We are a consumer brand and sell home appliances through web shops and electronics chains. We want a robot that vacuums and mops hard floors and low rugs in flats, made for us under contract.

1. Volume: 50,000 a year. Aim for a works cost of 60 US dollars, without dock and adapter.
2. It must go under furniture with 85 mm of clearance. The body may be 360 mm across at most, bristles apart, and weigh up to 3 kg without water.
3. It holds 0.3 l of dirt and 0.2 l of water. The user empties and washes the dirt container without tools.
4. It cleans for 1.6 hours on a charge and drives at 0.25 m/s or more.
5. Suction is 1,200 Pa.
6. It sweeps at least 30 mm past its body toward a corner.
7. It moves from a hard floor on to a rug 3 mm thick without help.
8. It finds its way in lanes, not at random, and stops at stairs and when lifted.
9. It survives a 120 N knock on its front edge, and a 60 kg person who treads on the middle of its top.
10. It uses our present dock: two sprung contacts that press up under the robot's front, 60 mm apart, and a 38 kHz infrared beacon. The adapter gives 19 V and 0.6 A, and its 5.5 x 2.1 mm plug must also fit the robot.
11. It takes our stocked pleated filter, 110 x 48 x 10 mm.
12. The battery must pass IEC 62133-2.

The maker moulds plastics and assembles small appliances. Its largest press takes parts up to 360 mm across. Assembly is by hand with electric screwdrivers, so most parts should go in from above.

The designer's answer:

**What the floor and the owner do to it**

I estimate 2.65 kg, so 26 N; water adds 2 N and dirt 1.5 N, which makes 29.5 N. At 0.28 m/s it carries 0.5 x 3.0 x 0.28² = 0.12 J into a wall. A 60 kg tread on the middle puts about 300 N on each wheel. These cases, the height and the cost shape the machine.

**A round body with nothing on its roof**

A square front, 360 wide and reaching 180 ahead of the axle, would have corners 255 mm from the turning centre and would jam beside walls. A round body with its wheels on the middle line turns on the spot. I make it 326 mm wide over the buffer strip and 76 high.

A lidar turret would map rooms better, but needs some 20 mm of height. Under 85 mm that leaves 65 for the body, no more than the 65 mm wheels alone, and it strains the 60 dollars. A gyroscope on the main board, whose parts are not drawn, and wheel encoders hold the lanes instead.

**Dirt behind, water below, battery in front**

The bin slides out at the rear. Lifting it out through the top would put a hole of about 180 x 100 mm in the deck that a foot treads on. The bin's inside is 157 cm² by 25.4 mm, or 0.40 l. The filter pocket takes 0.06 and the latch and grips 0.02, which leaves 0.32 l. Water in the same bay would cut that to 0.12 l, so a flat tank snaps on underneath: 153 cm² by 14 mm, or 0.21 l. The battery lies ahead of the axle and loads the caster.

**Wheels that follow the floor**

A motor on the wheel's axis has no room: on the left only 8 mm lie between tyre and roller tunnel, and the can is 31 long. The motor therefore lies on the pivot of a 55 mm arm, and the gears run along the arm. Four stages give 2.2 x 3 x 3.38 x 2.67 = 59.6:1. Their centre distances add up to 60.7 mm, so one pin stands off the line.

The arm drops 25 degrees, or 55 x sin 25 = 23 mm. Its spring is stretched by 22.6 mm at about 0.55 N/mm and pulls with 12 N. Levers of 27 and 55 mm turn that into 6 N at the tyre, and about 3 N at full drop.

Drag on a rug, at 15% of the weight, is 4.4 N. The rated 0.1 N m at each wheel gives 2 x 0.1 / 0.0325 = 6.2 N. The current limit allows 0.38 N m, or 11.7 N a wheel. With half the weight and a friction of 0.6 a tyre grips 8.9 N, so it slips first.

**One output shaft for three drives**

Both wheels and the roller use the same stainless shaft, gear and sintered bush. That makes 150,000 of each a year and saves tools, which serves the cost. The tread bends the shaft at the bush's edge: 300 N x 7.7 mm on a 5.97 mm section gives 110 MPa. The square's root sees about as much across its corners, and 304 steel yields at about 200. Posts under the deck lead the foot's load to the wheel housings, whose roofs rest on the arms. Acetal and nylon gears alternate in PC-ABS cases, whose lapped joint keeps the grease in.

**A roller that floats**

Fixed in the chassis, the roller would dig into a rug's edge. Its housing, drive and guard trail from a pivot 45 mm ahead and rise 4.5 degrees, which lifts the roller by 3.5 mm. A felt frame seals the moving throat.

The 385 motor drives through 7:1. Its rated 0.045 N m at the roller allows 2.4 N of drag at the 19 mm radius. The core carries 55 tufts in holes that point many ways, which no simple mould can release. It is an extruded ABS profile, drilled in a jig.

Two side brushes stand 131 mm from the centre and reach 72, so they sweep 203 - 163 = 40 mm past the body.

**Air**

The bought brushless blower has a 56 mm impeller. At 15,000 rpm its tips would run at 44 m/s, and 1.2 x 44² = 2,300 Pa; about half of that becomes suction, and 1,150 Pa is 50 short of what is asked for. It therefore turns at 16,000 rpm, where the tips run at 47 m/s and 1.2 x 47² / 2 gives about 1,320 Pa. Power grows with the cube of the speed, so the fan takes 18 W instead of 15, and the average rises from 22 to 25 W. Cells of 2.6 Ah would then last 37 / 25 = 1.5 h, so the pack has dearer ones of 3.0 Ah in the same size. The blower's 28 mm eye has 616 mm², and the bin's outlet gasket leaves 95 x 6.4 = 608 mm², so neither chokes the other. The exhaust duct is narrower, 18.2 x 8.2 = 149 mm² at the blower, and its loss at full flow must be worked out.

**Meeting walls and stairs**

The bumper travels 4 mm against two light springs and trips optical switches after 1.2 mm, at about 1.7 N. The springs absorb under a tenth of the 0.12 J; six ribs pass the rest to the chassis rim. If one rib took all 120 N on its 7 mm², it would see 17 MPa, which ABS bears, as it yields at about 40.

Infrared boards look out through a dark polycarbonate window. Three cliff sensors look down, and a vane on each arm reports a dropped wheel at 15 degrees.

**Power and leads**

Four 18650 cells give 14.4 V x 3.0 Ah = 43 Wh. I buy the pack with its protection board, so that its maker can certify it as one unit. A 5 A time-lag fuse and a rocker switch cut every drive. The main board lies in the front half with most of its sockets along the edges. Several sensor leads run through moulded forks, and there is slack at the arms, the deck and the lid.

**Mouldings**

At 50,000 a year steel moulds pay. Most housings are ABS with 2 mm walls and 0.6 degrees of draft; most edges where the mould's halves slide shut lean 3.5 degrees. Chassis, shell and bumper are each one piece and fit the 360 mm press; the widest, the bumper, is 324 mm. Slides form the bumper's window rebate and the open sides of the wheel housings.

**Building and servicing**

The charging pads and the caster go into the chassis first, from below. It then stays upright while the brush deck, side-brush drives, wheel modules, blower, duct and main board go in from above. The bin slides in from behind and the switch panel is screwed on. The shell stands on edge while its single 15-way lead is plugged in, then it is lowered and screwed from below. Bumper, battery, roller, guard, brushes and tank follow. The owner pulls out bin, tank, side brushes, guard, roller and caster by hand; the battery sits behind three screws.

**Check against the brief**

- Cost: not costed; parts and labour must be priced against the 60 dollars before release. Turretless navigation and shared drive parts serve it.
- Size: met, 326 mm across and 76 high. Mass: 2.65 kg by estimate, to be weighed.
- Dirt and water: met, 0.32 and 0.21 l to the brim, so with little spare. The bin comes out and opens without tools, and its filter tray lifts out for washing.
- Run time: 43 Wh / 25 W = 1.7 h; to be tested. All drives at rated load draw more than that average, so thick rugs shorten it.
- Speed: met, 82 rpm on 65 mm tyres is 0.28 m/s.
- Suction: not shown. The 1,320 Pa rest on a guessed half of the tip pressure; to be measured with bin and filter in place.
- Corner reach: met, 40 mm.
- Rug: the roller has 3.5 mm of lift; to be tested with the mop on.
- Lanes, stairs, lifting: to be tested. No cliff sensor looks down behind the wheels, so reversing must be kept short. After a turn even a short reverse could end on a stair, so the control, which isn't in the model yet, must back the robot only along the track it has just driven forward, or straight off the dock, which the manual must keep well away from stairs. Lifting the robot clears that track.
- Knock: the ribs hold by calculation; the whole bumper is to be tested. Tread: the shaft holds; glass and mouldings are to be tested.
- Plug and filter: met. Dock: to be tested. The pads are 60 mm apart, beacon receivers and a 5.5 x 2.1 socket are fitted, and the tray takes the filter.
- Battery standard: to be certified with the pack.

Weak spots that stay open: a full tank moves the centre of mass back over the axle, so the mop carries the rear and the caster is light. The wheel loads must be worked out, and weight moved forward if they are too low. A high sill can tip the robot on to the mop's edge and pull on the tank's snaps with an estimated 15 N. They free at about 20 N, also an estimate, so they need a pull test, and deeper barbs if they let go. Gyroscope lanes drift in large rooms; the buyer has still to say how large.

design.py (build123d, millimetres) builds the pieces and their assembly, and ends with product, the parts list, where each made piece names the folder of its shop programs. Its other words: bodies: what moves as one, the first standing still; joins: how the copies of a body hold; joints: a tree, each at 0 in the pose drawn; stops: copies that meet at the end of a range; couples: gears, screws, belts and cables; rolls: how it runs on the floor; springs: their two ends; cables: drawn only; order: each copy with the way it comes from, and how far; show: about six seconds of the product at work; along: threaded on before the wire is fixed; limbs: a latch, tab or flap that bends as part of its piece; carries: the load of its use; yearly: how many are made in a year; spec: the ratings, loads, sizes and flows of such a product; drives: what moves each axis. Part 1 of 4:

FILE: design.py
"""Robot vacuum cleaner and mop. It drives toward -x; its left side is -y. Bearings are degrees from the front toward the left."""

import itertools
import math

from build123d import *


# Mouldings
DRAFT = 0.6
SHUT_OFF = 3.5  # the lean of an edge along which the mould's halves slide shut
WALL = 2
CORNER_R, THIN_CORNER_R, ROOT_R = 1, 0.8, 0.5  # inside corners of walls, of walls under 1.8, and at the roots of ribs
PLAY = 0.3  # between mouldings that slide or pass
BIG_BOSS, BIG_PILOT, BIG_CLEAR = 6, 2.3, 3.2  # for ST2.9 screws
SMALL_BOSS, SMALL_PILOT, SMALL_CLEAR = 4.4, 1.7, 2.4  # for ST2.2 screws
PILOT_DEPTH = 9

# Skin
BODY_R, WAIST = 160, 47  # radius of the side, and the height at which it holds
HEIGHT, HEM = 76, 21
PLATE_R, PLATE_T, PLATE_GAP = 143, 3, 1.1
DECK = HEIGHT - PLATE_T
CEILING = DECK - WALL
FRONT_LEDGE_R, FRONT_LIP = 152.6, 66  # the bumper's rim slides on it
ARC_R, ARC_T, ARC_FOOT_R, ARC_END = 149.3, 1.2, 139, 7
ARC_GATE = (-ARC_FOOT_R - 3, 0)
GROOVE_R, REAR_RIM, RIM_EDGE, RIM_ROUND = 150, 75, 72.6, 1
SHELL_START, TIP_SLANT = 13, 0.8  # where the rear rim starts at the groove, and how its end runs back toward the side
BUTTON_D = 16
BUTTONS = [(-91.5, -12), (-91.5, 12)]
PANEL_BEARING, PANEL_HALF, PANEL_TOP, PANEL_CORNER = 122.5, 36.5, 68, 5
VENT_D, VENT_PITCH, VENT_ROW, VENT_LOW, VENT_ROWS, VENT_COLUMNS = 2.6, 5.2, 4.5, 37, 7, 13
SWITCH_SEAT, SWITCH_Z, SWITCH_Y, JACK_Y = 152, 47, 9, -11  # in the right panel
PANEL_FEET, PANEL_FOOT_Z = [(145.5, -15), (145.5, 15)], 31.5  # they hold the right panel on the chassis

# Bumper
BUMPER_END, BUMPER_TRAVEL, BUMPER_PROUD, BUMPER_INNER_R, BUMPER_RIM, BUMPER_EDGE = 8, 4, 0.8, 157.7, 74.6, 73.2
RIB_R, RIB_TOP, RIB_SLOPE = 162, 29, 34
BUFFER_T, BUFFER_BEARING = 1, 96
WINDOW_LOW, WINDOW_HIGH, WINDOW_END, WINDOW_CORNER, WINDOW_T, WINDOW_GAP = 35, 59.5, -8, 6, 2, 0.4
EYE_LOW, EYE_HIGH, EYE_BEARING, WALL_EYE = 43, 57, 61, (-44, -19)  # the openings behind the window
RETAINER_BEARINGS, RETAINER_SCREW_R, RETAINER_SEAT, CUP_D = (11, 44, 75), 156.2, 26.5, 7.4
BUMPER_SWING, GUIDE_R, GUIDE_BEARING, GUIDE_D, SWING_PLAY = 0.6, 149.6, 52, 3.6, 1.3  # a hit on one flank swings it about the other side's guide peg
BUMP_Z, BUMP_SPRING_Y, BUMP_SWITCH_Y, STOP_RIB_BEARINGS = 37.5, 39, 72, (4, 21, 33)
BUMP_SPRING_PAD, BUMP_VANE, BUMP_TRIP, BUMP_SPRING_L = -149.5, -129, 1.2, 16
BUMP_SPRING = dict(wire=0.4, outer=6, active_coils=9, free_length=20, fitted_length=BUMP_SPRING_L, ends="closed")

# Chassis
BELLY = 11
FLOOR, LEDGE = BELLY + WALL, HEM + WALL
BELLY_R, STEP_R, STEP_Z, RIM_TOP = 135, 142.6, 17, 26
CHASSIS_R, CHASSIS_FRONT_R, CHASSIS_SHIFT = 157.9, 156.6, 3.6
BAY_X, BAY_HALF, BAY_LEDGE, BAY_TOP, BAY_WALL_LOW, BAY_WALL_HIGH = 57, 90.6, 85, 69, 40, 52
MOUTH_HALF, MOUTH_LOW, MOUTH_HIGH = 50, 27, 42
SHELL_SCREWS = [(x, side * y) for x, y in ((-108, 91), (-42, 74), (100, 108)) for side in (-1, 1)]
SHELL_SEAT, SCREW_WELL_D = 58, 6.4
CLIFF_R, CLIFF_SIDE_X, CLIFF_SIZE = 147.4, -20, (5.6, 16, 11)  # one in front, and one outboard of each wheel, clear of the brushes
PADS, PAD_L, PAD_W, PAD_T, PAD_TAB, PAD_FOLD = [(-118, -30), (-118, 30)], 20, 15, 0.5, 4, 3
BATTERY_X, BATTERY_SIZE, BATTERY_ROOF, BATTERY_LEAD = -67.8, (67, 75, 19.5), 34, (-26.8, -2)
PLUG_POCKET, PLUG_ROOF, LEAD_HOLE, SOCKET_SIZE, PLUG_SIZE, PLUG_PITCH = (-21, -35, 20), 21, (-26.8, 13.5), (6.6, 10.6), (4.6, 8.6), 3
DOOR_SCREWS = [(-88, -44.5), (-88, 44.5), (-14, 0)]
HALL = (80, 96.7)
FLOOR_RIBS = [  # from x, y to x, y, and the top
    (-32, 36.5, -7, 36.5, 17), (-52, 40, -52, 104, 18), (-42, 74, -42, 40, 26), (-42, 74, -24, 104, 26), (-42, 74, -66, 72, 20), (-64, 47, -64, 39, 34),
    (-112, 47, -103, 36, 34), (-112, 47, -110, 72, 20), (-108, 91, -115, 97, 26), (-108, 91, -110, 72, 20), (-108, 0, -104, 0, 24), (36, 112, 56, 112, 30),
]
LEDGE_RIBS = [(100, 108, 100, 92, 38), (100, 108, 106, 116, 26), (100, 108, 56, 108, 30), (56, 92, 56, 146, 30)]

# Caster
CASTER_X, CASTER_TRAIL, CASTER_D, CASTER_W, CASTER_TREAD, CASTER_WELL_R = -124, 6, 16, 12, 11, 16.5
FORK_UNDER, FORK_TOP, STEM_D, STEM_SEAT, STEM_CATCH, STEM_NECK, STEM_GROOVE, STEM_SLIT = 18, 23, 4, 29, 35.5, 3.2, 1.8, 3

# Gears: (module, teeth of the pinion, teeth of the wheel) for each stage
WHEEL_STAGES = [(0.5, 15, 33), (0.5, 14, 42), (0.6, 13, 44), (0.8, 12, 32)]
ROLLER_STAGES = [(0.6, 15, 46), (0.8, 14, 32)]
SHIFT, BACKLASH = 0.3, 0.18  # in modules
CASE_FLOOR, CASE_WALL, CASE_RIM, CASE_GAP = 1.8, 1.6, 12.4, 0.7
LOW_PLANE, HIGH_PLANE, FACE, GEAR_RIM = 2.9, 7.3, 4, 1.4
PIN_D, PIN_L, PIN_FOOT = 2, 12, 1
MOTOR_PAD, SHAFT_FLAT, KNURL = 0.5, 0.5, 0.15
BUSH_D, BUSH_L, JOURNAL_D, COLLAR_D, SQUARE, SQUARE_ROOT, SQUARE_END, SHAFT_TAP = 10, 4, 5.97, 7.3, 4.6, -4.6, -11, 4.5

# Wheel modules
WHEEL_D, WHEEL_W, TRACK, HUB_D, TREADS = 65, 16, 230, 56, 30
AXLE_Z, ARM, ARM_DROP = WHEEL_D / 2, 55, 25
CASE_Y = TRACK / 2 + WHEEL_W / 2 + 1
WHEEL_MOTOR_D, WHEEL_MOTOR_L, WHEEL_MOTOR_SCREWS, WHEEL_MOTOR_BOSS = 24.4, 30.8, 8.5, 6.4
SLEEVE_D, SLEEVE_L, TRUNNION_D, ARM_PLAY = 28.4, 21.5, 5, 0.25
HORN_R, HORN_LEAN, HORN_PEG_D, HORN_PEG_L = 28, 90 + ARM_DROP / 2, 6.6, 12
LIFT_VANE_R, LIFT_VANE_END, LIFT_TRIP = 31.5, 83, 15  # the lift switch trips at this drop of the arm
WELL_FRONT, WELL_REAR, WELL_IN, WELL_OUT, SADDLE_END, WELL_ROOF, HOOD_R = -73, 37, 103, 143.5, -38.4, 54, 34.5
WELL_SCREWS, WELL_CHEEK, TREAD_POST, LEAD_FORK = [(-77, 110), (-33, 99), (41, 132)], -13, (0, 139), (-27, 104.5)
SPRING_ANCHOR, SPRING_Y = 24, 131
ARM_SPRING_D, ARM_WIRE, ANCHOR_D = 7, 0.9, 2.9

# Slotted optical switch; its beam crosses the slot at x = 0
GATE_FRONT, GATE_DEPTH, GATE_BACK, GATE_W, GATE_T, GATE_SLOT, VANE_T = -2, 6.5, 10.5, 13, 6, 5, 1.8
GATE_HOLES, GATE_HOLE_D = [(8.5, -4), (8.5, 4)], 2

# Side brushes
BRUSHES = [(-88, -97), (-88, 97)]
BRUSH_TURN = (248, 192)
BRUSH_ARMS, BRUSH_ROOT, BRUSH_R, BRUSH_Z, BRUSH_ARM_W, BRUSH_ARM_T = 3, 32, 72, 6, 7, 4.2
BRUSH_HUB_D, BRUSH_HUB_TOP, BRUSH_SQUARE, TUFT_D, TUFT_DEPTH = 22, 10, 5, 2.4, 10
BRUSH_CATCH, BRUSH_BARB, BRUSH_FINGER = 8.7, 0.35, (0.7, 2.8)
BRUSH_BOX_Z, BRUSH_MOTOR_OFFSET, BRUSH_EARS, BRUSH_EAR_Z = 18, 25, 22, 22

# Roller
ROLLER_X, ROLLER_D, ROLLER_L, CORE_D, CORE_BORE, CORE_FLAT, SHIELD_D, SHIELD_T = 25, 38, 160, 22, 9.6, 4.1, 28, 4
ROLLER_BITE, ROLLER_TURN = 1, 50  # the bristles bend by so much on a hard floor
ROLLER_Z, CORE_L = ROLLER_D / 2 - ROLLER_BITE, ROLLER_L - 2 * SHIELD_T
TUNNEL_R, TUNNEL_WALL, TUNNEL_LEFT, TUNNEL_RIGHT, TUNNEL_EAR_Z = 20.3, 1.8, -97, 81, 19
THROAT_TOP, THROAT_END, WIPER_T, WIPER_HALF, WIPER_LOW, WIPER_HIGH = 38.7, 53.1, 2, 53, 20, 45
WIPER_RELIEF = (0.25, 0.85)  # how far the flange falls back behind the wiper's lower bar, at its top and at its foot
PIVOT_X, PIVOT_Z, PIVOT_D, DECK_LIFT = -20, 30, 4, 4.5  # the brush deck trails from this pivot: the roller rises 3.5 on a rug or sill
DECK_ARMS, DECK_ARM_T, CRADLE_OFFSET, CRADLE_HALF, DECK_RESTS = (-80, 24), 2.6, 4.9, 6, (-90, 80.3)
ROLLER_DRIVE_TILT, ROLLER_DRIVE_SCREWS = 22, [(27, 43.5), (44, 36)]
ROLLER_MOTOR_D, ROLLER_MOTOR_L, ROLLER_MOTOR_SCREWS, ROLLER_MOTOR_BOSS = 27.7, 37.8, 8, 10
BLADE_T, BLADE_BEAD, BLADE_R, BLADE_BITE = 1.2, 2.6, 8, 0.6
TUFT_PITCH, TUFT_SWEEP, TUFT_COUNT, TUFT_SEAT, TUFT_TIP = 5.2, 45, 29, 4.8, 3.8
GUARD_Z, GUARD_FRONT, GUARD_SOLE, GUARD_REAR, GUARD_WALL, GUARD_WINDOW = 2.5, -4, 7, 47.3, 1.8, (11, 39.7)
RAMP_FOOT, RAMP_ANGLE, SCRAPER_T, SCRAPER_W = 37.1, 50, 0.8, 13.5  # where the ramp's plane meets the floor
GUARD_WIRE_X, GUARD_WIRE_Y, GUARD_WIRE_D, GUARD_WIRE_LEG, GUARD_WIRE_BEND = (6.2, 45.2), 26, 1.2, 5, 1.5
GUARD_HOOKS = [(1.3, -38, 1), (1.3, 38, 1), (49, -70, -1), (49, 70, -1)]  # x, y and the way that the barb points
GUARD_CATCH, HOOK_W, HOOK_T, BARB = 21, 9, 1.3, 0.6
BARB_RISE = BARB - 0.25  # from the catch to the barb's tip, up a ramp of 45 degrees

# Air path
FAN, FAN_Z, FAN_TURN, FAN_R, FAN_H, FAN_WALL, FAN_EYE = (-17, -22), 43, -35, 34.4, 13, 1.2, 28
FAN_SNOUT, FAN_SNOUT_W, FAN_EAR_R, FAN_EAR_Z, FAN_EARS, EXHAUST_END = 38, 23, 40, 49, (85, 150, 235), 104
MOUNT_D, MOUNT_NECK, SHOULDER_D, SHOULDER_L = 9, 6.2, 4, 5.5
DUCT_Z, DUCT_TOP, DUCT_END, DUCT_WALL, DUCT_HALF, DUCT_NOSE_R, DUCT_EAR_R = 57.3, 66, 56.7, 1.5, 48, 19.5, 3.6
DUCT_SCREWS = [(53, -58), (53, 58), (-40, 11)]

# Bin
BIN_X, BIN_HALF, BIN_LOW, BIN_RIM, BIN_WALL, BIN_CORNER, BIN_TRAVEL = 58.9, 90, 23.2, 52, 1.8, 6, 215
LID_LOW, LID_TOP = 54, 68.5
GRIP_HALF, GRIP_TOP = 33, 44
CATCH_Y, CATCH_R, CATCH_BARB, CATCH_OPEN, TRAY_TAB = 26.5, 160.15, 1, 6, (136, 0)
HINGE_X, HINGE_Y, KNUCKLE_R, KNUCKLE_HALF, HINGE_STOP = 55.3, 74, 3.2, 3.75, 15
TOWER_X, TOWER_HALF, TOWER_TOP, LATCH_BACK, LATCH_FOOT, LATCH_TRAVEL = 147, 13, 66.7, 157.1, 44, 3
LATCH_SPRING_X = 153.3
LATCH_SPRING = dict(wire=0.5, outer=6, active_coils=9, free_length=26, fitted_length=LATCH_FOOT - BIN_LOW - BIN_WALL, ends="closed")
FILTER_X, FILTER_SIZE, FILTER_FLOOR, PREFILTER_T, GRID_PITCH = 104, (48, 110, 10), 42, 3, 21.4
FLAP_T, GASKET_T, LID_SEAL_T, SEAL_BEAD = 0.5, 3.2, 3, 0.3
OUTLET_LOW, OUTLET_HIGH = DUCT_Z + DUCT_WALL, LID_TOP - GASKET_T - 0.1  # the outlet gasket's window

# Water tank and mop
TANK_X, TANK_R, TANK_LOW, TANK_WALL = 79, 161.5, 3, 2
TANK_RIM = HEM - TANK_WALL
TANK_HOOK, TANK_HOOK_T, TANK_BARB, TANK_CATCH, FILLER, FILLER_D = (112, 98), 1.7, 0.9, 33, (125, 0), 14
WICKS, WICK_D, WICK_HOLE, AIR_HOLE = [(90, y) for y in (-90, -30, 30, 90)], 5, 4.2, 1.3
TAPES, TAPE_SIZE, CLOTH_T = [(105, 0), (135, 0)], (16, 120, 1), 2

# Boards
BOARD_T = 1.6
MAIN_X, MAIN_Z, MAIN_SIZE, MAIN_CORNER = -96, 44, (76, 108), 3
MAIN_SCREWS = [(x, y) for x in (-112, -64) for y in (-47, 47)]
KEY_Z, KEY_SIZE, KEY_SCREWS, KEY_LEAD, KEY_ROW, KEY_PITCH = 61.4, (34, 78), [(0, -24.5), (0, 24.5)], (13.5, -16), -13.5, 9
TACT_H, TACT_D, TACT_TRAVEL = 7, 3.5, 0.25
EYE_Z, EYE_SIZE, EYE_PEG, EYE_SOCKET = 56.5, (14, 26), (-3.5, 8), (-3.2, -7.5)
EYE_SPOTS = {  # radius and bearing of the boards behind the window, from left to right; the last one follows a wall
    "eye 1": (144, 52), "eye 2": (144, 26), "beacon 1": (144, 13), "eye 3": (144, 0), "beacon 2": (144, -13), "eye 4": (144, -26), "eye 5": (144, -52), "eye 6": (148, -78),
}
LID_FORKS = [(-93, -82), (-93, 82), (-84, 82)]
PITCHES = {"VH": 3.96, "XH": 2.5, "PH": 2, "ZH": 1.5, "SH": 1}  # JST series, for 10, 3, 2, 1 and 1 A a contact
SOCKETS = {  # on the main board: x, y, turn, pins, series. Only leads of one kind and pin order share a size of plug.
    "switch": (-64.5, 37.5, 90, 2, "VH"), "jack": (-62.5, 28.5, 90, 2, "PH"), "battery": (-64.5, 17.5, 90, 3, "VH"), "roller": (-63, 3, 90, 4, "XH"), "fan": (-62.5, -10, 90, 4, "PH"),
    "bin": (-76, 42, 0, 3, "PH"), "lid": (-77, -8, 90, 15, "SH"), "front cliff": (-126, 9, 90, 3, "ZH"), "pads": (-126, -9, 90, 2, "PH"),
    **{f"{hand} {name}": (x, side * y, *more) for hand, side in (("left", -1), ("right", 1)) for name, x, y, *more in (
        ("wheel", -78, 49.5, 0, 6, "PH"), ("lift", -91, 49.5, 0, 3, "PH"), ("brush", -101.5, 49.5, 0, 2, "XH"), ("bump", -120.5, 49.5, 0, 3, "PH"), ("cliff", -126, 30, 90, 3, "ZH"))},
}
HUB_SOCKETS = {name: (KEY_ROW, (k - (len(EYE_SPOTS) - 1) / 2) * KEY_PITCH, -90, 4 if "eye" in name else 3, "SH") for k, name in enumerate(EYE_SPOTS)}  # on the button board

SIDES = (-1, 1)
SLOPE = math.tan(math.radians(DRAFT))
LEAN = math.tan(math.radians(SHUT_OFF))
ON_END = (Align.CENTER, Align.CENTER, Align.MIN)
ALONG_Y = Plane.XZ  # sketched in x and z; its normal is -y
ALONG_X = Plane.YZ  # sketched in y and z


# Places that follow from the sizes


def polar(r, angle, centre=(0, 0)):
    return centre[0] + r * math.cos(math.radians(angle)), centre[1] + r * math.sin(math.radians(angle))


def at_bearing(r, bearing):
    return polar(r, 180 + bearing)


def skin(z):
    """The body's radius at a height."""
    return BODY_R + (WAIST - z) * SLOPE


def centres(stages):
    return [module * (pinion + wheel) / 2 for module, pinion, wheel in stages]


def ratio(stages):
    return math.prod(wheel / pinion for _, pinion, wheel in stages)


def wheel_shafts():
    """Motor, three pins and axle along the arm; the second pin stands above the line."""
    a, b, c, d = centres(WHEEL_STAGES)
    span = ARM - d - a
    along = (b * b - c * c + span * span) / (2 * span)
    return [(0, 0), (a, 0), (a + along, math.sqrt(b * b - along * along)), (ARM - d, 0), (ARM, 0)]


def phases(stages, shafts, output=0):
    """How far each shaft is turned for its teeth to mesh."""
    turns = [output]
    for (_, pinion, wheel), near, far in reversed(list(zip(stages, shafts, shafts[1:]))):
        way = math.degrees(math.atan2(near[1] - far[1], near[0] - far[0]))
        turns.insert(0, way + 180 + 180 / pinion - (turns[0] - way) * wheel / pinion)
    return turns


WHEEL_SHAFTS = wheel_shafts()
ROLLER_SHAFTS = [(0, 0), (centres(ROLLER_STAGES)[0], 0), (sum(centres(ROLLER_STAGES)), 0)]
HORN = polar(HORN_R, HORN_LEAN)
WHEEL_LUGS = [HORN, (ARM, WELL_ROOF - AXLE_Z - SMALL_BOSS / 2 - 0.1), (16, -15.4)]
ROLLER_LUGS = [(-8.3, 0), (29, -16.9), (53.1, 0)]
ROLLER_MOTOR = polar(ROLLER_SHAFTS[-1][0], 180 - ROLLER_DRIVE_TILT, (ROLLER_X, ROLLER_Z))
ROLLER_DRIVE = Plane((ROLLER_MOTOR[0], TUNNEL_RIGHT + WALL, ROLLER_MOTOR[1]), x_dir=(ROLLER_X - ROLLER_MOTOR[0], 0, ROLLER_Z - ROLLER_MOTOR[1]), z_dir=(0, 1, 0))
ROLLER_EARS = [tuple(ROLLER_DRIVE.to_local_coords(Vector(x, 0, z)))[:2] for x, z in ROLLER_DRIVE_SCREWS]
SPRING_Z = AXLE_Z + HORN[1]
SPRING_START, SPRING_END = HORN[0] - ARM - (SMALL_BOSS + ARM_WIRE) / 2, SPRING_ANCHOR + (ANCHOR_D + ARM_WIRE) / 2  # its hooks go round the horn's column and the anchor screw
ARM_SPRING = dict(wire=ARM_WIRE, outer=ARM_SPRING_D, active_coils=52.25, free_length=67, fitted_length=round(SPRING_END - SPRING_START, 1), ends="hooks")
DROP_STOP = -ARM - HORN[0] + HORN_PEG_D / 2
LIFT_BEAM, LIFT_SWITCH_Y = polar(LIFT_VANE_R, LIFT_VANE_END - LIFT_TRIP, (-ARM, AXLE_Z)), CASE_Y - HORN_PEG_L + VANE_T / 2
GUIDE = at_bearing(GUIDE_R, -GUIDE_BEARING)
CRADLES, CRADLE_TOP = [(PIVOT_X, y + side * CRADLE_OFFSET) for y, side in zip(DECK_ARMS, SIDES)], PIVOT_Z + PIVOT_D / 2 + PLAY / 2
CRADLE_SCREWS = [(x + end * CRADLE_HALF, y) for x, y in CRADLES for end in SIDES]
PANEL_SCREWS = [polar(math.hypot(x, y), 180 - PANEL_BEARING + math.degrees(math.atan2(y, x))) for x, y in PANEL_FEET]
RETAINER_SCREWS = [at_bearing(RETAINER_SCREW_R, -bearing) for bearing in RETAINER_BEARINGS]
FAN_SCREWS = [polar(FAN_EAR_R, angle, FAN) for angle in FAN_EARS]
TALL_POSTS = [(MAIN_SCREWS, MAIN_Z), (FAN_SCREWS, FAN_EAR_Z - WALL), (DUCT_SCREWS, DUCT_Z), (CRADLE_SCREWS, CRADLE_TOP),
              ([(x, side * y) for side in SIDES for x, y in WELL_SCREWS], AXLE_Z)]  # cored from below
BRUSH_SCREWS = [(x + reach, y - side * BRUSH_MOTOR_OFFSET) for (x, y), side in zip(BRUSHES, SIDES) for reach in (-BRUSH_EARS, BRUSH_EARS)]
TUFT_ROWS = [((k - (TUFT_COUNT - 1 - row) / 2) * TUFT_PITCH, 90 + 180 * row) for row in (0, 1) for k in range(TUFT_COUNT - row)]  # staggered by half a pitch
TUFTS = [(along, turn + TUFT_SWEEP * (1 - 4 * abs(along) / CORE_L)) for along, turn in TUFT_ROWS if abs(abs(along) - GUARD_WIRE_Y) > TUFT_TIP / 2 + GUARD_WIRE_D / 2]
LID_SWING = round(180 + math.degrees(math.asin((BIN_X - HINGE_X - KNUCKLE_R - 0.03) / HINGE_STOP + 2 * SLOPE)), 1)


# Sketches and features that many pieces share


def rect(x0, x1, y0, y1, r=0):
    with BuildSketch() as sketch:
        with Locations(((x0 + x1) / 2, (y0 + y1) / 2)):
            Rectangle(abs(x1 - x0), abs(y1 - y0))
        if r:
            fillet(sketch.vertices(), r)
    return sketch.sketch


def patch(centre, length, width, r=0):
    return rect(centre[0] - length / 2, centre[0] + length / 2, centre[1] - width / 2, centre[1] + width / 2, r)


def disc(d, centre=(0, 0)):
    with BuildSketch() as sketch:
        with Locations(centre):
            Circle(d / 2)
    return sketch.sketch


def outline(*corners):
    """A polygon; a third number rounds that corner."""
    with BuildSketch() as sketch:
        Polygon(*[corner[:2] for corner in corners], align=None)
        for x, y, r in (corner for corner in corners if len(corner) > 2):
            fillet(sketch.vertices().sort_by_distance((x, y, 0))[0], r)
    return sketch.sketch


def hull(*circles):
    """A band stretched round circles (x, y, r) that are listed anticlockwise."""
    ways = [math.degrees(math.atan2(b[1] - a[1], b[0] - a[0]) - math.acos((a[2] - b[2]) / math.dist(a[:2], b[:2]))) for a, b in zip(circles, circles[1:] + circles[:1])]
    with BuildSketch() as sketch:
        with BuildLine():
            for k, (x, y, r) in enumerate(circles):
                *after, reach = circles[(k + 1) % len(circles)]
                CenterArc((x, y), r, ways[k - 1], (ways[k] - ways[k - 1]) % 360)
                Line(polar(r, ways[k], (x, y)), polar(reach, ways[k], after))
        make_face()
    return sketch.sketch


def prism(sketch, start, end, draft=DRAFT, plane=Plane.XY):
    """The sketch extruded from start to end, narrowing by the draft on its way."""
    solids = []
    for face in sketch.faces():
        face, way = face if face.normal_at().Z > 0 else -face, Vector(0, 0, abs(end - start))
        solid = Solid.extrude_taper(face, way, draft) if draft else Solid.extrude(face, way)
        solids.append(plane.location * Pos(0, 0, start) * (solid if end > start else solid.mirror(Plane.XY)))
    return solids[0] if len(solids) == 1 else Compound(solids)


def rounded(solid, r, level):
    """The solid with its edges at one height rounded."""
    return solid.fillet(r, solid.edges().filter_by(lambda edge: all(abs((edge @ t).Z - level) < 1e-3 for t in (0, 0.4, 1))))


def cornered(solid, r):
    """The solid with its upright edges rounded."""
    return solid.fillet(r, solid.edges().filter_by(lambda edge: abs((edge % 0.5).Z) > 0.9))


def cones(points, d, start, end, draft=DRAFT, plane=Plane.XY):
    """Round posts from start to end, d across at the end."""
    way, length = plane.z_dir * math.copysign(1, end - start), abs(end - start)
    feet = [Plane(plane.from_local_coords((x, y, start)), z_dir=way) for x, y in points]
    wider = length * math.tan(math.radians(draft))
    return [Solid.make_cone(d / 2 + wider, d / 2, length, foot) if draft else Solid.make_cylinder(d / 2, length, foot) for foot in feet]


def ring(profile, first=-180, last=180):
    """A profile in radius and height, revolved from one bearing to another."""
    return Solid.revolve((Rot(0, 0, 180 + first) * ALONG_Y.location * profile).face(), last - first, Axis.Z)


def block(x0, x1, y0, y1, z0, z1):
    return Solid.make_box(abs(x1 - x0), abs(y1 - y0), abs(z1 - z0), Plane((min(x0, x1), min(y0, y1), min(z0, z1))))


def bar(profile, y0, y1):
    """A profile in x and z, extruded along y."""
    return prism(profile, -y1, -y0, 0, ALONG_Y)


def pad(sketch, start, end, draft=DRAFT, plane=Plane.XY):
    add(prism(sketch, start, end, draft, plane))


def pocket(sketch, start, end, draft=DRAFT, plane=Plane.XY):
    add(prism(sketch, start, end, draft, plane), mode=Mode.SUBTRACT)


def basin(sketch, start, end, r=CORNER_R):
    """A pocket whose walls run into its floor with a radius."""
    add(rounded(prism(sketch, start, end), r, end), mode=Mode.SUBTRACT)


def blend(walls, r=CORNER_R, over=-math.inf, under=math.inf):
    """Adds walls or ribs, and rounds their roots as far as these lie between two heights."""
    walls = walls if isinstance(walls, list) else [walls]
    skins = Compound(faces()), Compound([face for wall in walls for face in wall.faces()])
    add(walls)
    at_root = lambda spot: over + 0.01 < spot.Z < under - 0.01 and all(surface.distance_to(spot) < 0.001 for surface in skins)
    fillet([edge for edge in edges(Select.LAST) if at_root(edge @ 0.5)], r)


def footed(walls, plan, back, level, r=CORNER_R):
    """Walls on a plate, with a radius at their roots."""
    with BuildPart() as part:
        pad(plan, back, level)
        blend(walls, r, over=level - 0.1, under=level + 0.1)
    return part.part


def bosses(points, d, start, end, draft=DRAFT, plane=Plane.XY):
    add(cones(points, d, start, end, draft, plane))


def posts(points, d, level, end, buried=1):
    """Bosses that rise or hang from a floor, with a radius at their roots."""
    r, root, back = d / 2, d / 2 + abs(end - level) * SLOPE, level - math.copysign(buried, end - level)
    post = ring(outline((0, back), (root + 2 * ROOT_R, back), (root + 2 * ROOT_R, level), (root, level, ROOT_R), (r, end), (0, end)))
    return [Pos(x, y) * post for x, y in points]


def cove_section(r):
    return outline((-0.5, -0.5), (r + 0.1, -0.5), (r + 0.1, 0), (0, 0, r), (0, r + 0.1), (-0.5, r + 0.1))


def cove(start, end, across, r=CORNER_R):
    """A radius in a straight inside corner. across: the way along one wall; the other lies a quarter turn on, about the way from start to end."""
    start, end = Vector(start), Vector(end)
    return prism(cove_section(r), 0, (end - start).length, 0, Plane(start, x_dir=across, z_dir=end - start))


def holes(points, d, start, end, draft=0, plane=Plane.XY):
    add(cones(points, d, start, end, draft, plane), mode=Mode.SUBTRACT)


def bores(points, d, mouth, end, draft=DRAFT, plane=Plane.XY, lead=0.3):
    """Blind holes, d across at half their depth, and their lead-ins."""
    return (cones(points, d - abs(end - mouth) * math.tan(math.radians(draft)), mouth, end, draft, plane),
            cones(points, d - 0.4, mouth, mouth + math.copysign(lead + 0.2, end - mouth), 45, plane))


def sockets(points, d, mouth, end, draft=DRAFT, plane=Plane.XY, lead=0.3):
    for rooms in bores(points, d, mouth, end, draft, plane, lead):
        cut(*rooms)


def cut(*solids):
    add(list(solids), mode=Mode.SUBTRACT)


def keep(solid):
    add(solid, mode=Mode.INTERSECT)


def both_sides(solid):
    return [solid, solid.mirror(Plane.XZ)]


def pairs(points):
    return [(x, side * y) for side in SIDES for x, y in points]


def other_hand(piece):
    with BuildPart() as mirrored:
        add(piece)
        mirror(about=Plane.XZ, mode=Mode.REPLACE)
    return mirrored.part


def tube(outer, inner, length):
    with BuildPart() as part:
        Cylinder(outer / 2, length, align=ON_END)
        Cylinder(inner / 2, length, align=ON_END, mode=Mode.SUBTRACT)
    return part.part


def flat(sketch, thickness, start=0):
    with BuildPart() as part:
        pad(sketch, start, start + thickness, 0)
    return part.part


def hook_face(foot, catch, barb=BARB):
    neck = catch + BARB_RISE - BARB
    return [((foot - neck) * SLOPE, foot), (0, neck), (barb, neck + barb)]


def hook(foot, catch, taper, thick=HOOK_T, barb=BARB):
    """A snap arm whose face stands at x = 0, with its barb toward +x. The barb is ramped both ways, so that a pull frees it."""
    with BuildPart() as arm:
        add(taper)
        lean, face = (catch - foot) * SLOPE, hook_face(foot, catch, barb)
        keep(bar(outline(*face, (barb - 0.02, face[-1][1] + 0.4), (-0.3, catch + 3), (0.1 - thick, catch + 3), (-thick - lean, foot)), -HOOK_W, HOOK_W))
    return arm.part


def lead_fork(centre, gap, start, end):
    """Two prongs that hold a flat row of wires, which runs along y."""
    for side in SIDES:
        pad(patch((centre[0] + side * (gap / 2 + 0.8), centre[1]), 1.8, 2.2), start, end)


def gate_seat(place, foot):
    """Ribs and pegs under an optical switch, which lies at a place."""
    top, level = place.position.Z, Pos(0, 0, -place.position.Z) * place
    ribs = rect(GATE_DEPTH + 0.7, GATE_BACK - 0.7, -GATE_W / 2 + 1, GATE_W / 2 - 1) + [rect(GATE_FRONT + 1, GATE_DEPTH + 1, y - 0.9, y + 0.9) for _, y in GATE_HOLES]
    add(level * prism(ribs, foot, top))
    add([level * peg for peg in cones(GATE_HOLES, GATE_HOLE_D - 0.1, top, top + GATE_T / 2, 0)])


# Upper shell and top


def panel_opening(inset=0):
    half, top = PANEL_HALF - inset, PANEL_TOP - inset
    splay = (top - HEM + 1) * SLOPE
    return outline((-half - splay, HEM - 1), (half + splay, HEM - 1), (half, top, PANEL_CORNER - inset), (-half, top, PANEL_CORNER - inset))


def skirt_openings():
    """The room for the bin and for the two side panels."""
    splay = (BAY_TOP - HEM + 1) * SLOPE
    bin_opening = outline((-BAY_HALF - splay, HEM - 1), (BAY_HALF + splay, HEM - 1), (BAY_HALF, BAY_TOP, 1), (-BAY_HALF, BAY_TOP, 1))
    panel = prism(panel_opening(), 140, 260, 0, ALONG_X)
    return [prism(bin_opening, 120, 260, 0, ALONG_X), *[Rot(0, 0, 180 + side * PANEL_BEARING) * panel for side in SIDES]]


def behind(x):
    """All behind the line on which the bumper's tips and the shell's rim end."""
    reach = 60
    return prism(outline((x, ARC_R), (x, -ARC_R), (x + TIP_SLANT * reach, -ARC_R - reach), (300, -ARC_R - reach), (300, ARC_R + reach), (x + TIP_SLANT * reach, ARC_R + reach)), HEM - 1, HEIGHT + 1)


def under_lip():
    """The front half is open under the deck's lip; behind it a curtain closes the gap to the bumper."""
    return prism(rect(-200, 0, -200, 200), HEM - 1, FRONT_LIP, SHUT_OFF)


def hem_room():
    """The skirt flares inside, where it goes over the chassis's rim"""
    top, low = RIM_TOP + 1, HEM - 1
    return Solid.make_cone(skin(top) - WALL + (top - low) * LEAN, skin(top) - WALL, top - low, Plane.XY.offset(low))


def eye_place(r, bearing):
    return Rot(0, 0, 180 + bearing) * Pos(r, 0, EYE_Z)


def make_upper_shell():
    under, hem, splay = CEILING - WALL, RIM_TOP + 1, (CEILING - RIM_TOP) * SLOPE
    with BuildPart() as shell:
        add(ring(outline((0, HEM), (0, DECK), (GROOVE_R, DECK), (GROOVE_R + 0.1, REAR_RIM), (skin(RIM_EDGE), RIM_EDGE, RIM_ROUND), (skin(HEM), HEM))))
        keep(behind(SHELL_START))
        add(ring(outline((0, hem), (0, DECK), (ARC_FOOT_R - 0.3, DECK), (ARC_FOOT_R - 0.2, CEILING), (FRONT_LEDGE_R, CEILING), (FRONT_LEDGE_R + splay, hem))))
        cut(ring(outline((0, 0), (0, CEILING), (GROOVE_R + 1.4, CEILING), (GROOVE_R + 1.5, CEILING + 1), (skin(CEILING) - WALL, CEILING - 0.6), (skin(0) - WALL, 0))) & behind(SHELL_START + 2.6))
        cut(ring(outline((0, hem), (0, CEILING), (ARC_FOOT_R - 2.3, CEILING), (ARC_FOOT_R - 2.2, under), (FRONT_LEDGE_R - WALL, under, CORNER_R), (FRONT_LEDGE_R - WALL + splay, hem))), hem_room(), under_lip())
        for x, r in ((SHELL_START, FRONT_LEDGE_R), (SHELL_START + 2.6, BODY_R - WALL)):  # where the rim's end wall meets curtain and skirt
            fillet([edges().sort_by_distance((x + TIP_SLANT * (r - ARC_R), side * (r - 1), WAIST))[0] for side in SIDES], CORNER_R)
        holes([ARC_GATE], 4, CEILING, CEILING - 0.7, 10)  # clears the scar of the arc's gate
        cut(*skirt_openings())
        for y in (-70, -25, 25, 70):  # ribs stiffen the deck and guide the bin's lid
            pad(rect(-60, 130, y - 0.6, y + 0.6), CEILING + 0.5, LID_TOP + 0.2)
        for x in (-60, 0):
            pad(rect(x - 0.6, x + 0.6, -98, 98), CEILING + 0.5, LID_TOP + 0.2)
        for x, y in SHELL_SCREWS:  # the front pair hangs from the bumper's ledge
            add(posts([(x, y)], BIG_BOSS, under if x < 0 and math.hypot(x, y) > ARC_FOOT_R else CEILING, SHELL_SEAT))
        sockets(SHELL_SCREWS, BIG_PILOT, SHELL_SEAT, under)
        key_screws = [(BUTTONS[0][0] + x, y) for x, y in KEY_SCREWS]
        add(posts(key_screws, SMALL_BOSS, CEILING, KEY_Z + BOARD_T))
        sockets(key_screws, SMALL_PILOT, KEY_Z + BOARD_T, CEILING)
        holes(BUTTONS, BUTTON_D + 0.5, CEILING - 1, DECK + 1)
        eyes = [at_bearing(*spot) for spot in EYE_SPOTS.values()]
        pegs = [tuple((eye_place(*spot) * Pos(EYE_PEG[0], -EYE_PEG[1])).position)[:2] for spot in EYE_SPOTS.values()]
        add(posts(eyes, SMALL_BOSS, under, EYE_Z))
        sockets(eyes, SMALL_PILOT, EYE_Z, EYE_Z + PILOT_DEPTH)
        add(posts(pegs, 3.2, under, EYE_Z))
        bosses(pegs, 1.8, EYE_Z, EYE_Z - BOARD_T)
        bosses(pairs([TREAD_POST]), BIG_BOSS, under + 0.5, WELL_ROOF + WALL + 0.1)  # they pass a foot's weight straight to the wheel housings
        holes(pairs([TREAD_POST]), BIG_BOSS - 3, WELL_ROOF, under, DRAFT)
        for side in SIDES:  # ribs back the switch panel's flange
            pad(Rot(0, 0, 180 - PANEL_BEARING + side * 8) * rect(GROOVE_R + 1, skin(CEILING) - WALL - 1.5, -0.7, 0.7), CEILING + 1.2, PANEL_TOP - 4)
        for fork in LID_FORKS:
            lead_fork(fork, 4.2, CEILING + 0.5, KEY_Z + 2)
    return shell.part


def make_top_plate():
    with BuildPart() as plate:
        Cylinder(PLATE_R, PLATE_T, align=ON_END)
        with Locations(*BUTTONS):
            Cylinder(BUTTON_D / 2 + 0.25, PLATE_T, align=ON_END, mode=Mode.SUBTRACT)
        chamfer(plate.faces().sort_by(Axis.Z)[-1].edges(), 0.3)
    return plate.part


def make_trim_arc():
    """Its foot lies under the top plate; the bumper's rim slides beneath its band."""
    inner, web = PLATE_R + PLATE_GAP, PLATE_R + PLATE_GAP + ARC_T
    with BuildPart() as arc:
        add(ring(outline((ARC_FOOT_R, CEILING), (ARC_FOOT_R + 0.05, DECK), (inner, DECK), (inner + 0.05, HEIGHT), (ARC_R - 0.05, HEIGHT, 0.5), (ARC_R, HEIGHT - ARC_T),
                         (web, HEIGHT - ARC_T), (web - 0.05, CEILING)), -100, 100))
        cut(block(ARC_END, 100, -200, 200, 0, 100))
    return arc.part


def make_button():
    """It sits on the tactile switch's stem, and its flange traps it under the deck; z = 0 is the stem's end."""
    top, r = HEIGHT - KEY_Z - BOARD_T - TACT_H, BUTTON_D / 2
    with BuildPart() as button:
        add(ring(outline((0, top - 0.3), (r - 1.8, top - 0.3), (r - 1.4, top), (r - 0.05, top, 0.5), (r, 0.8), (r + 1, 0.8), (r + 1.02, -0.4), (r - 1.3, -0.4), (r - 1.35, top - 1.7), (0, top - 1.7))))
        bosses([(0, 0)], TACT_D + 2.2, top - 1.5, -3)  # lands on the switch's body, and takes a hard press off the stem
        sockets([(0, 0)], TACT_D + 0.15, -3, 0, 0)
        holes([(0, 0)], TACT_D - 1.2, 0, top - 1.7, DRAFT)
    return button.part


def skirt_band(outside, inside):
    return ring(outline((skin(HEM) - inside, HEM), (skin(HEM) - outside, HEM), (skin(CEILING) - outside, CEILING), (skin(CEILING) - inside, CEILING)), 150, 210)


def side_panel():
    """A piece of the skirt, centred on +x, with a flange behind the shell's wall."""
    with BuildPart() as panel:
        add(skirt_band(0, WALL))
        keep(prism(panel_opening(0.2), 140, 170, 0, ALONG_X))
        flange = rect(-PANEL_HALF - 3, PANEL_HALF + 3, RIM_TOP + 1, PANEL_TOP + 2, 5) - rect(-PANEL_HALF + 2, PANEL_HALF - 2, HEM, PANEL_TOP - 2, 3)
        add(skirt_band(WALL, WALL + 1.3) & prism(flange, 140, 170, 0, ALONG_X))
    return panel.part


def make_vent_panel():
    vents = [((column - (VENT_COLUMNS - 1 - row % 2) / 2) * VENT_PITCH, VENT_LOW + row * VENT_ROW) for row in range(VENT_ROWS) for column in range(VENT_COLUMNS - row % 2)]
    with BuildPart() as panel:
        add(side_panel())
        holes(vents, VENT_D, 170, 140, plane=ALONG_X)
    return panel.part


def make_switch_panel():
    """The right side's panel, with a well for the main switch and the charging socket. It stands on the chassis, so that their leads stay there"""
    with BuildPart() as panel:
        add(side_panel())
        add(prism(patch((0, SWITCH_Z), 52, 25, 5), BODY_R, SWITCH_SEAT - WALL, 2, ALONG_X) - skirt_band(-5, 1))
        pocket(patch((0, SWITCH_Z), 48, 21, 3), BODY_R + 1, SWITCH_SEAT, 2, ALONG_X)
        pocket(patch((SWITCH_Y, SWITCH_Z), 19.4, 13), SWITCH_SEAT + 1, 140, 0, ALONG_X)  # cut-out of a 21 x 15 rocker switch
        holes([(JACK_Y, SWITCH_Z)], 8.2, SWITCH_SEAT + 1, 140, plane=ALONG_X)  # for the M8 x 1 thread of a 5.5 x 2.1 socket
        for x, y in PANEL_FEET:  # forked feet, WALL thick under their screws
            root = BODY_R - WALL
            pad(patch((y, PANEL_FOOT_Z), 7, WALL + 2 * (root - x) * SLOPE), root, x - 3, plane=ALONG_X)
            pocket(rect(x - 4, x + SMALL_CLEAR / 2, y - SMALL_CLEAR / 2, y + SMALL_CLEAR / 2), PANEL_FOOT_Z - WALL, PANEL_FOOT_Z + WALL, 0)
    return panel.part


# Bumper


def window_reach(inset=0):
    return bar(rect(-200, WINDOW_END - inset, WINDOW_LOW + inset, WINDOW_HIGH - inset, WINDOW_CORNER - inset), -200, 200)


def eye_opening():
    return ring(rect(BUMPER_INNER_R - 1.5, BODY_R, EYE_LOW, EYE_HIGH), -EYE_BEARING, EYE_BEARING)


def wall_eye_opening():
    return bar(rect(*WALL_EYE, EYE_LOW, EYE_HIGH), 0, BODY_R) & ring(rect(BUMPER_INNER_R - 1.5, BODY_R, HEM, HEIGHT), -90, -EYE_BEARING)


def bumper_band(outside, inside):
    """The room between two depths under the bumper's face."""
    return ring(outline(*[(skin(z) + BUMPER_PROUD - depth, z) for z, depth in ((HEM, inside), (HEM, outside), (HEIGHT, outside), (HEIGHT, inside))]), -95, 95)


def behind_bumper():
    return behind(BUMPER_END).mirror(Plane.XY.offset((HEM + HEIGHT) / 2))


def make_bumper():
    face, inside = lambda z: skin(z) + BUMPER_PROUD, lambda z: BUMPER_INNER_R + (31 - z) * SLOPE
    screws = pairs(RETAINER_SCREWS)
    with BuildPart() as bumper:
        add(ring(outline((ARC_R + 0.35, BUMPER_RIM), (face(BUMPER_EDGE), BUMPER_EDGE, RIM_ROUND), (face(RIB_SLOPE), RIB_SLOPE), (RIB_R - 0.1, RIB_TOP + 1.5), (RIB_R, HEM), (RIB_R - 1.8, HEM),
                         (RIB_R - 1.9, RIB_TOP - 0.5), (inside(31), 31), (inside(CEILING), CEILING + 0.1, CORNER_R), (ARC_R + 0.3, CEILING + 0.4)), -100, 100))
        cut(behind_bumper())
        cut(bumper_band(-5, WINDOW_T) & window_reach(), eye_opening(), wall_eye_opening())
        bosses(screws, SMALL_BOSS, WINDOW_LOW - 1.5, RETAINER_SEAT)
        with BuildPart(mode=Mode.PRIVATE) as ribs:  # webs tie the bosses to the wall, and stop ribs pass a knock on to the chassis
            for side in SIDES:
                for bearing in RETAINER_BEARINGS:
                    pad(Rot(0, 0, 180 + side * bearing) * rect(RETAINER_SCREW_R, RIB_R, -1.7, 1.7), WINDOW_LOW - 1.5, RETAINER_SEAT + 0.2)
                for bearing in STOP_RIB_BEARINGS:
                    rib = prism(Rot(0, 0, 180 + side * bearing) * rect(CHASSIS_FRONT_R - 2, RIB_R, -0.8, 0.8), WINDOW_LOW - 1.5, HEM)
                    add(rib - Pos(-BUMPER_TRAVEL - 0.02, 0, 0) * prism(disc(2 * CHASSIS_FRONT_R, (CHASSIS_SHIFT, 0)), HEM, RIB_SLOPE))
            keep(ring(outline((0, HEM), (RIB_R - 1, HEM), (RIB_R - 1, RIB_TOP), (BUMPER_INNER_R + 0.6, RIB_SLOPE), (0, RIB_SLOPE))))
        add(ribs.part)
        sockets(screws, SMALL_PILOT, RETAINER_SEAT, WINDOW_LOW - 2.5)
        with BuildPart(mode=Mode.PRIVATE) as pushers:  # seats with pegs that the springs grip, and vanes for the bump switches
            seats, bore = [(side * BUMP_SPRING_Y, BUMP_Z) for side in SIDES], BUMP_SPRING["outer"] - 2 * BUMP_SPRING["wire"]
            bosses(seats, BUMP_SPRING["outer"] + 0.6, -BODY_R, BUMP_SPRING_PAD, plane=ALONG_X)
            bosses(seats, bore + 0.09, BUMP_SPRING_PAD, BUMP_SPRING_PAD + 2.5, 0, ALONG_X)
            bosses(seats, bore - 0.6, BUMP_SPRING_PAD + 2.5, BUMP_SPRING_PAD + 3.5, 15, ALONG_X)
            holes(seats, 2.6, BUMP_SPRING_PAD + 3.5, BUMP_SPRING_PAD - 2, DRAFT, ALONG_X)
            for side in SIDES:
                pad(patch((side * BUMP_SWITCH_Y, BUMP_Z), VANE_T + 0.5, GATE_T), -BODY_R, BUMP_VANE, plane=ALONG_X)
            keep(Solid.make_cylinder(BUMPER_INNER_R + 0.5, HEIGHT))
        add(pushers.part)
    return bumper.part


def make_infrared_window():
    with BuildPart() as window:
        add(bumper_band(0, WINDOW_T))
        keep(window_reach(WINDOW_GAP))
    return window.part


def make_buffer_strip():
    with BuildPart() as strip:
        add(ring(outline((RIB_R, HEM), (RIB_R + BUFFER_T, HEM, 0.4), (RIB_R + BUFFER_T - 0.1, RIB_TOP - 0.6), (RIB_R + 0.2, RIB_TOP + 0.8), (RIB_R - 0.093, RIB_TOP + 0.8)), -BUFFER_BEARING, BUFFER_BEARING))
    return strip.part


def make_right_retainer():
    """It holds the bumper's lower edge under the chassis; its peg runs in a closed slot of the chassis"""
    top = HEM - PLAY
    with BuildPart() as retainer:
        add(ring(rect(STEP_R + BUMPER_TRAVEL + 0.6, RIB_R - 2.1, top - WALL, top), -RETAINER_BEARINGS[-1] - 2, -6))
        pocket(outline((-65, 0), (20, 0), (20, WELL_OUT + 0.5), (-50, WELL_OUT + 0.5), (-65, 140.5)), top + 1, top - 3, 0)  # clears the wheel arm
        bosses([GUIDE], GUIDE_D - 0.1, top, RIM_TOP - 0.5)
        bosses(RETAINER_SCREWS, CUP_D - 0.12, top, RETAINER_SEAT)
        holes(RETAINER_SCREWS, 4.6, top - WALL, RETAINER_SEAT - 1.5, DRAFT)
        holes(RETAINER_SCREWS, SMALL_CLEAR, top, RETAINER_SEAT)
    return retainer.part


def make_left_retainer():
    return other_hand(make_right_retainer())


# Chassis


def chassis_plan(inset=0):
    return disc(2 * (CHASSIS_R - inset)) & disc(2 * (CHASSIS_FRONT_R - inset), (CHASSIS_SHIFT, 0))


def belly(inset, top, *radius):
    """The bowl under the front and middle, or the room inside it."""
    profile = outline((0, BELLY + inset), (BELLY_R - 0.35 * inset, BELLY + inset, *radius), (STEP_R - inset - 0.1, STEP_Z + 0.5 * inset, *radius), (STEP_R - inset + (top - HEM) * SLOPE, top), (0, top))
    return ring(profile) & prism(rect(-200, BAY_X - inset + (top - HEM) * SLOPE, -200, 200), top, 0)


def chassis_room(inset):
    return belly(inset, HEM + 3) + prism(chassis_plan(inset), HEM + inset, HEIGHT, 0)


def well_plan():
    """With lugs for the housing's screws, and its inside corners rounded."""
    walls = outline((WELL_FRONT, WELL_IN), (WELL_REAR, WELL_IN), (WELL_REAR, WELL_OUT), (-54, WELL_OUT), (-66, 140), (-66, 131), (WELL_FRONT, 128))
    with BuildSketch() as plan:
        add([walls, *[hull((x, y, BIG_BOSS / 2 + 0.2), (min(max(x, WELL_FRONT), WELL_REAR), max(y, WELL_IN), 2)) for x, y in WELL_SCREWS]])
        offset(amount=1.5 * CORNER_R)
        offset(amount=-1.5 * CORNER_R)
    return plan.sketch

def well_opening():
    """Through the floor: the tyre and the gear case drop here."""
    out, flange = WELL_OUT - WALL, CASE_Y - PLAY - 0.2
    return outline((SADDLE_END, WELL_IN + WALL), (WELL_REAR - WALL, WELL_IN + WALL, 1.5 * CORNER_R), (WELL_REAR - WALL, out, 1.5 * CORNER_R), (-47, out), (-50, CASE_Y + 15.5), (-59.5, CASE_Y + 15.5), (-63.5, CASE_Y + 14.8), (-63.5, 129),
                   (WELL_FRONT + WALL, 126.6), (WELL_FRONT + WALL, flange), (SADDLE_END, flange))


def step_reliefs(inner, draft=0):
    """The belly's step is left out where it would feather beside the wheels."""
    return both_sides(prism(rect(-27, 27, inner, WELL_OUT + 3), BELLY - 1, HEM, draft))


def saddle(beyond=0):
    """It follows the taper of the arm's journal."""
    return cones([(-ARM, AXLE_Z)], SLEEVE_D + ARM_PLAY - 2 * beyond * SLOPE, -CASE_Y - 1, SLEEVE_L - CASE_Y + beyond, DRAFT, ALONG_Y)[0]


def cliff_places():
    return [Pos(-CLIFF_R, 0) * Rot(0, 0, 180), *[Pos(CLIFF_SIDE_X, side * CLIFF_R) * Rot(0, 0, side * 90) for side in SIDES]]


def bump_switch_place(side):
    return Pos(BUMP_VANE + BUMP_TRIP, side * BUMP_SWITCH_Y, BUMP_Z - GATE_T / 2)


def lift_switch_place(side):
    return Pos(LIFT_BEAM[0], side * LIFT_SWITCH_Y, LIFT_BEAM[1] - GATE_T / 2)


def plug_pocket(grow):
    rear, left, right = PLUG_POCKET
    return rect(rear - 20, rear + grow, left - grow, right + grow, 1.5 + grow)


def battery_bay(grow=0):
    """With a shallow pocket at the rear, in which the battery's plug lies just above the door."""
    rooms = (patch((BATTERY_X, 0), BATTERY_SIZE[0] + 2 + 2 * grow, BATTERY_SIZE[1] + 2 + 2 * grow, 1.5 + grow), BATTERY_ROOF + grow), (plug_pocket(grow), PLUG_ROOF + grow)
    return [rounded(prism(plan, BELLY, roof), CORNER_R + grow, roof) for plan, roof in rooms]


def door_plan(grow=0):
    ears = [hull((x, y, 4.6 + grow), (min(x, PLUG_POCKET[0] - 2), 0.8 * y, 4.6 + grow)) for x, y in DOOR_SCREWS]
    return patch((BATTERY_X, 0), BATTERY_SIZE[0] + 6 + 2 * grow, BATTERY_SIZE[1] + 8 + 2 * grow, 3 + grow) + [*ears, plug_pocket(WALL + grow)]


def caster_well(grow=0):
    roof = FORK_TOP + 0.2 + grow
    return rounded(cones([(CASTER_X, 0)], 2 * (CASTER_WELL_R + grow), BELLY - 1, roof)[0], CORNER_R + grow, roof)


def screw_wells(grow=0):
    return cones(SHELL_SCREWS, SCREW_WELL_D + 2 * grow, BELLY - 1, SHELL_SEAT - WALL + grow)


def stem_bore():
    """A plain bore, and above it the bead that snaps into the stem's groove; the bead is ramped both ways."""
    r, bead = STEM_D / 2 + 0.1, STEM_D / 2 - 0.3
    return Pos(CASTER_X, 0) * ring(outline((0, FORK_TOP - 1), (r + 0.5, FORK_TOP - 1), (r + 0.5, FORK_TOP + 0.2), (r, FORK_TOP + 0.7), (r, STEM_CATCH - 1.7), (bead, STEM_CATCH - 1), (bead, STEM_CATCH - 0.4),
                                           (r, STEM_CATCH), (r, STEM_CATCH + 1), (0, STEM_CATCH + 1)))


def stem_slit():
    """It parts the stem's socket into two fingers."""
    return prism(patch((CASTER_X, 0), STEM_SLIT, 10), STEM_CATCH + 0.5, STEM_SEAT, SHUT_OFF)


def deck_opening():
    """The brush deck hangs through the floor here."""
    catches = [rect(ROLLER_X, x + 4, y - 7.3, y + 7.3) for x, y, way in GUARD_HOOKS if way < 0]
    return rect(GUARD_FRONT - 0.6, GUARD_REAR + 2, TUNNEL_LEFT - TUNNEL_WALL - 0.7, WELL_IN - WALL) + [rect(ROLLER_X, BAY_X - 2.4, -WIPER_HALF - 1, WIPER_HALF + 1), *catches]


def pivot_slot(x, z, d, y0, y1):
    """A half bearing that is open upward."""
    return bar(disc(d, (x, z)) + outline((x - d / 2, z), (x + d / 2, z), (x + d / 2 + 0.1, z + 6), (x - d / 2 - 0.1, z + 6)), y0, y1)
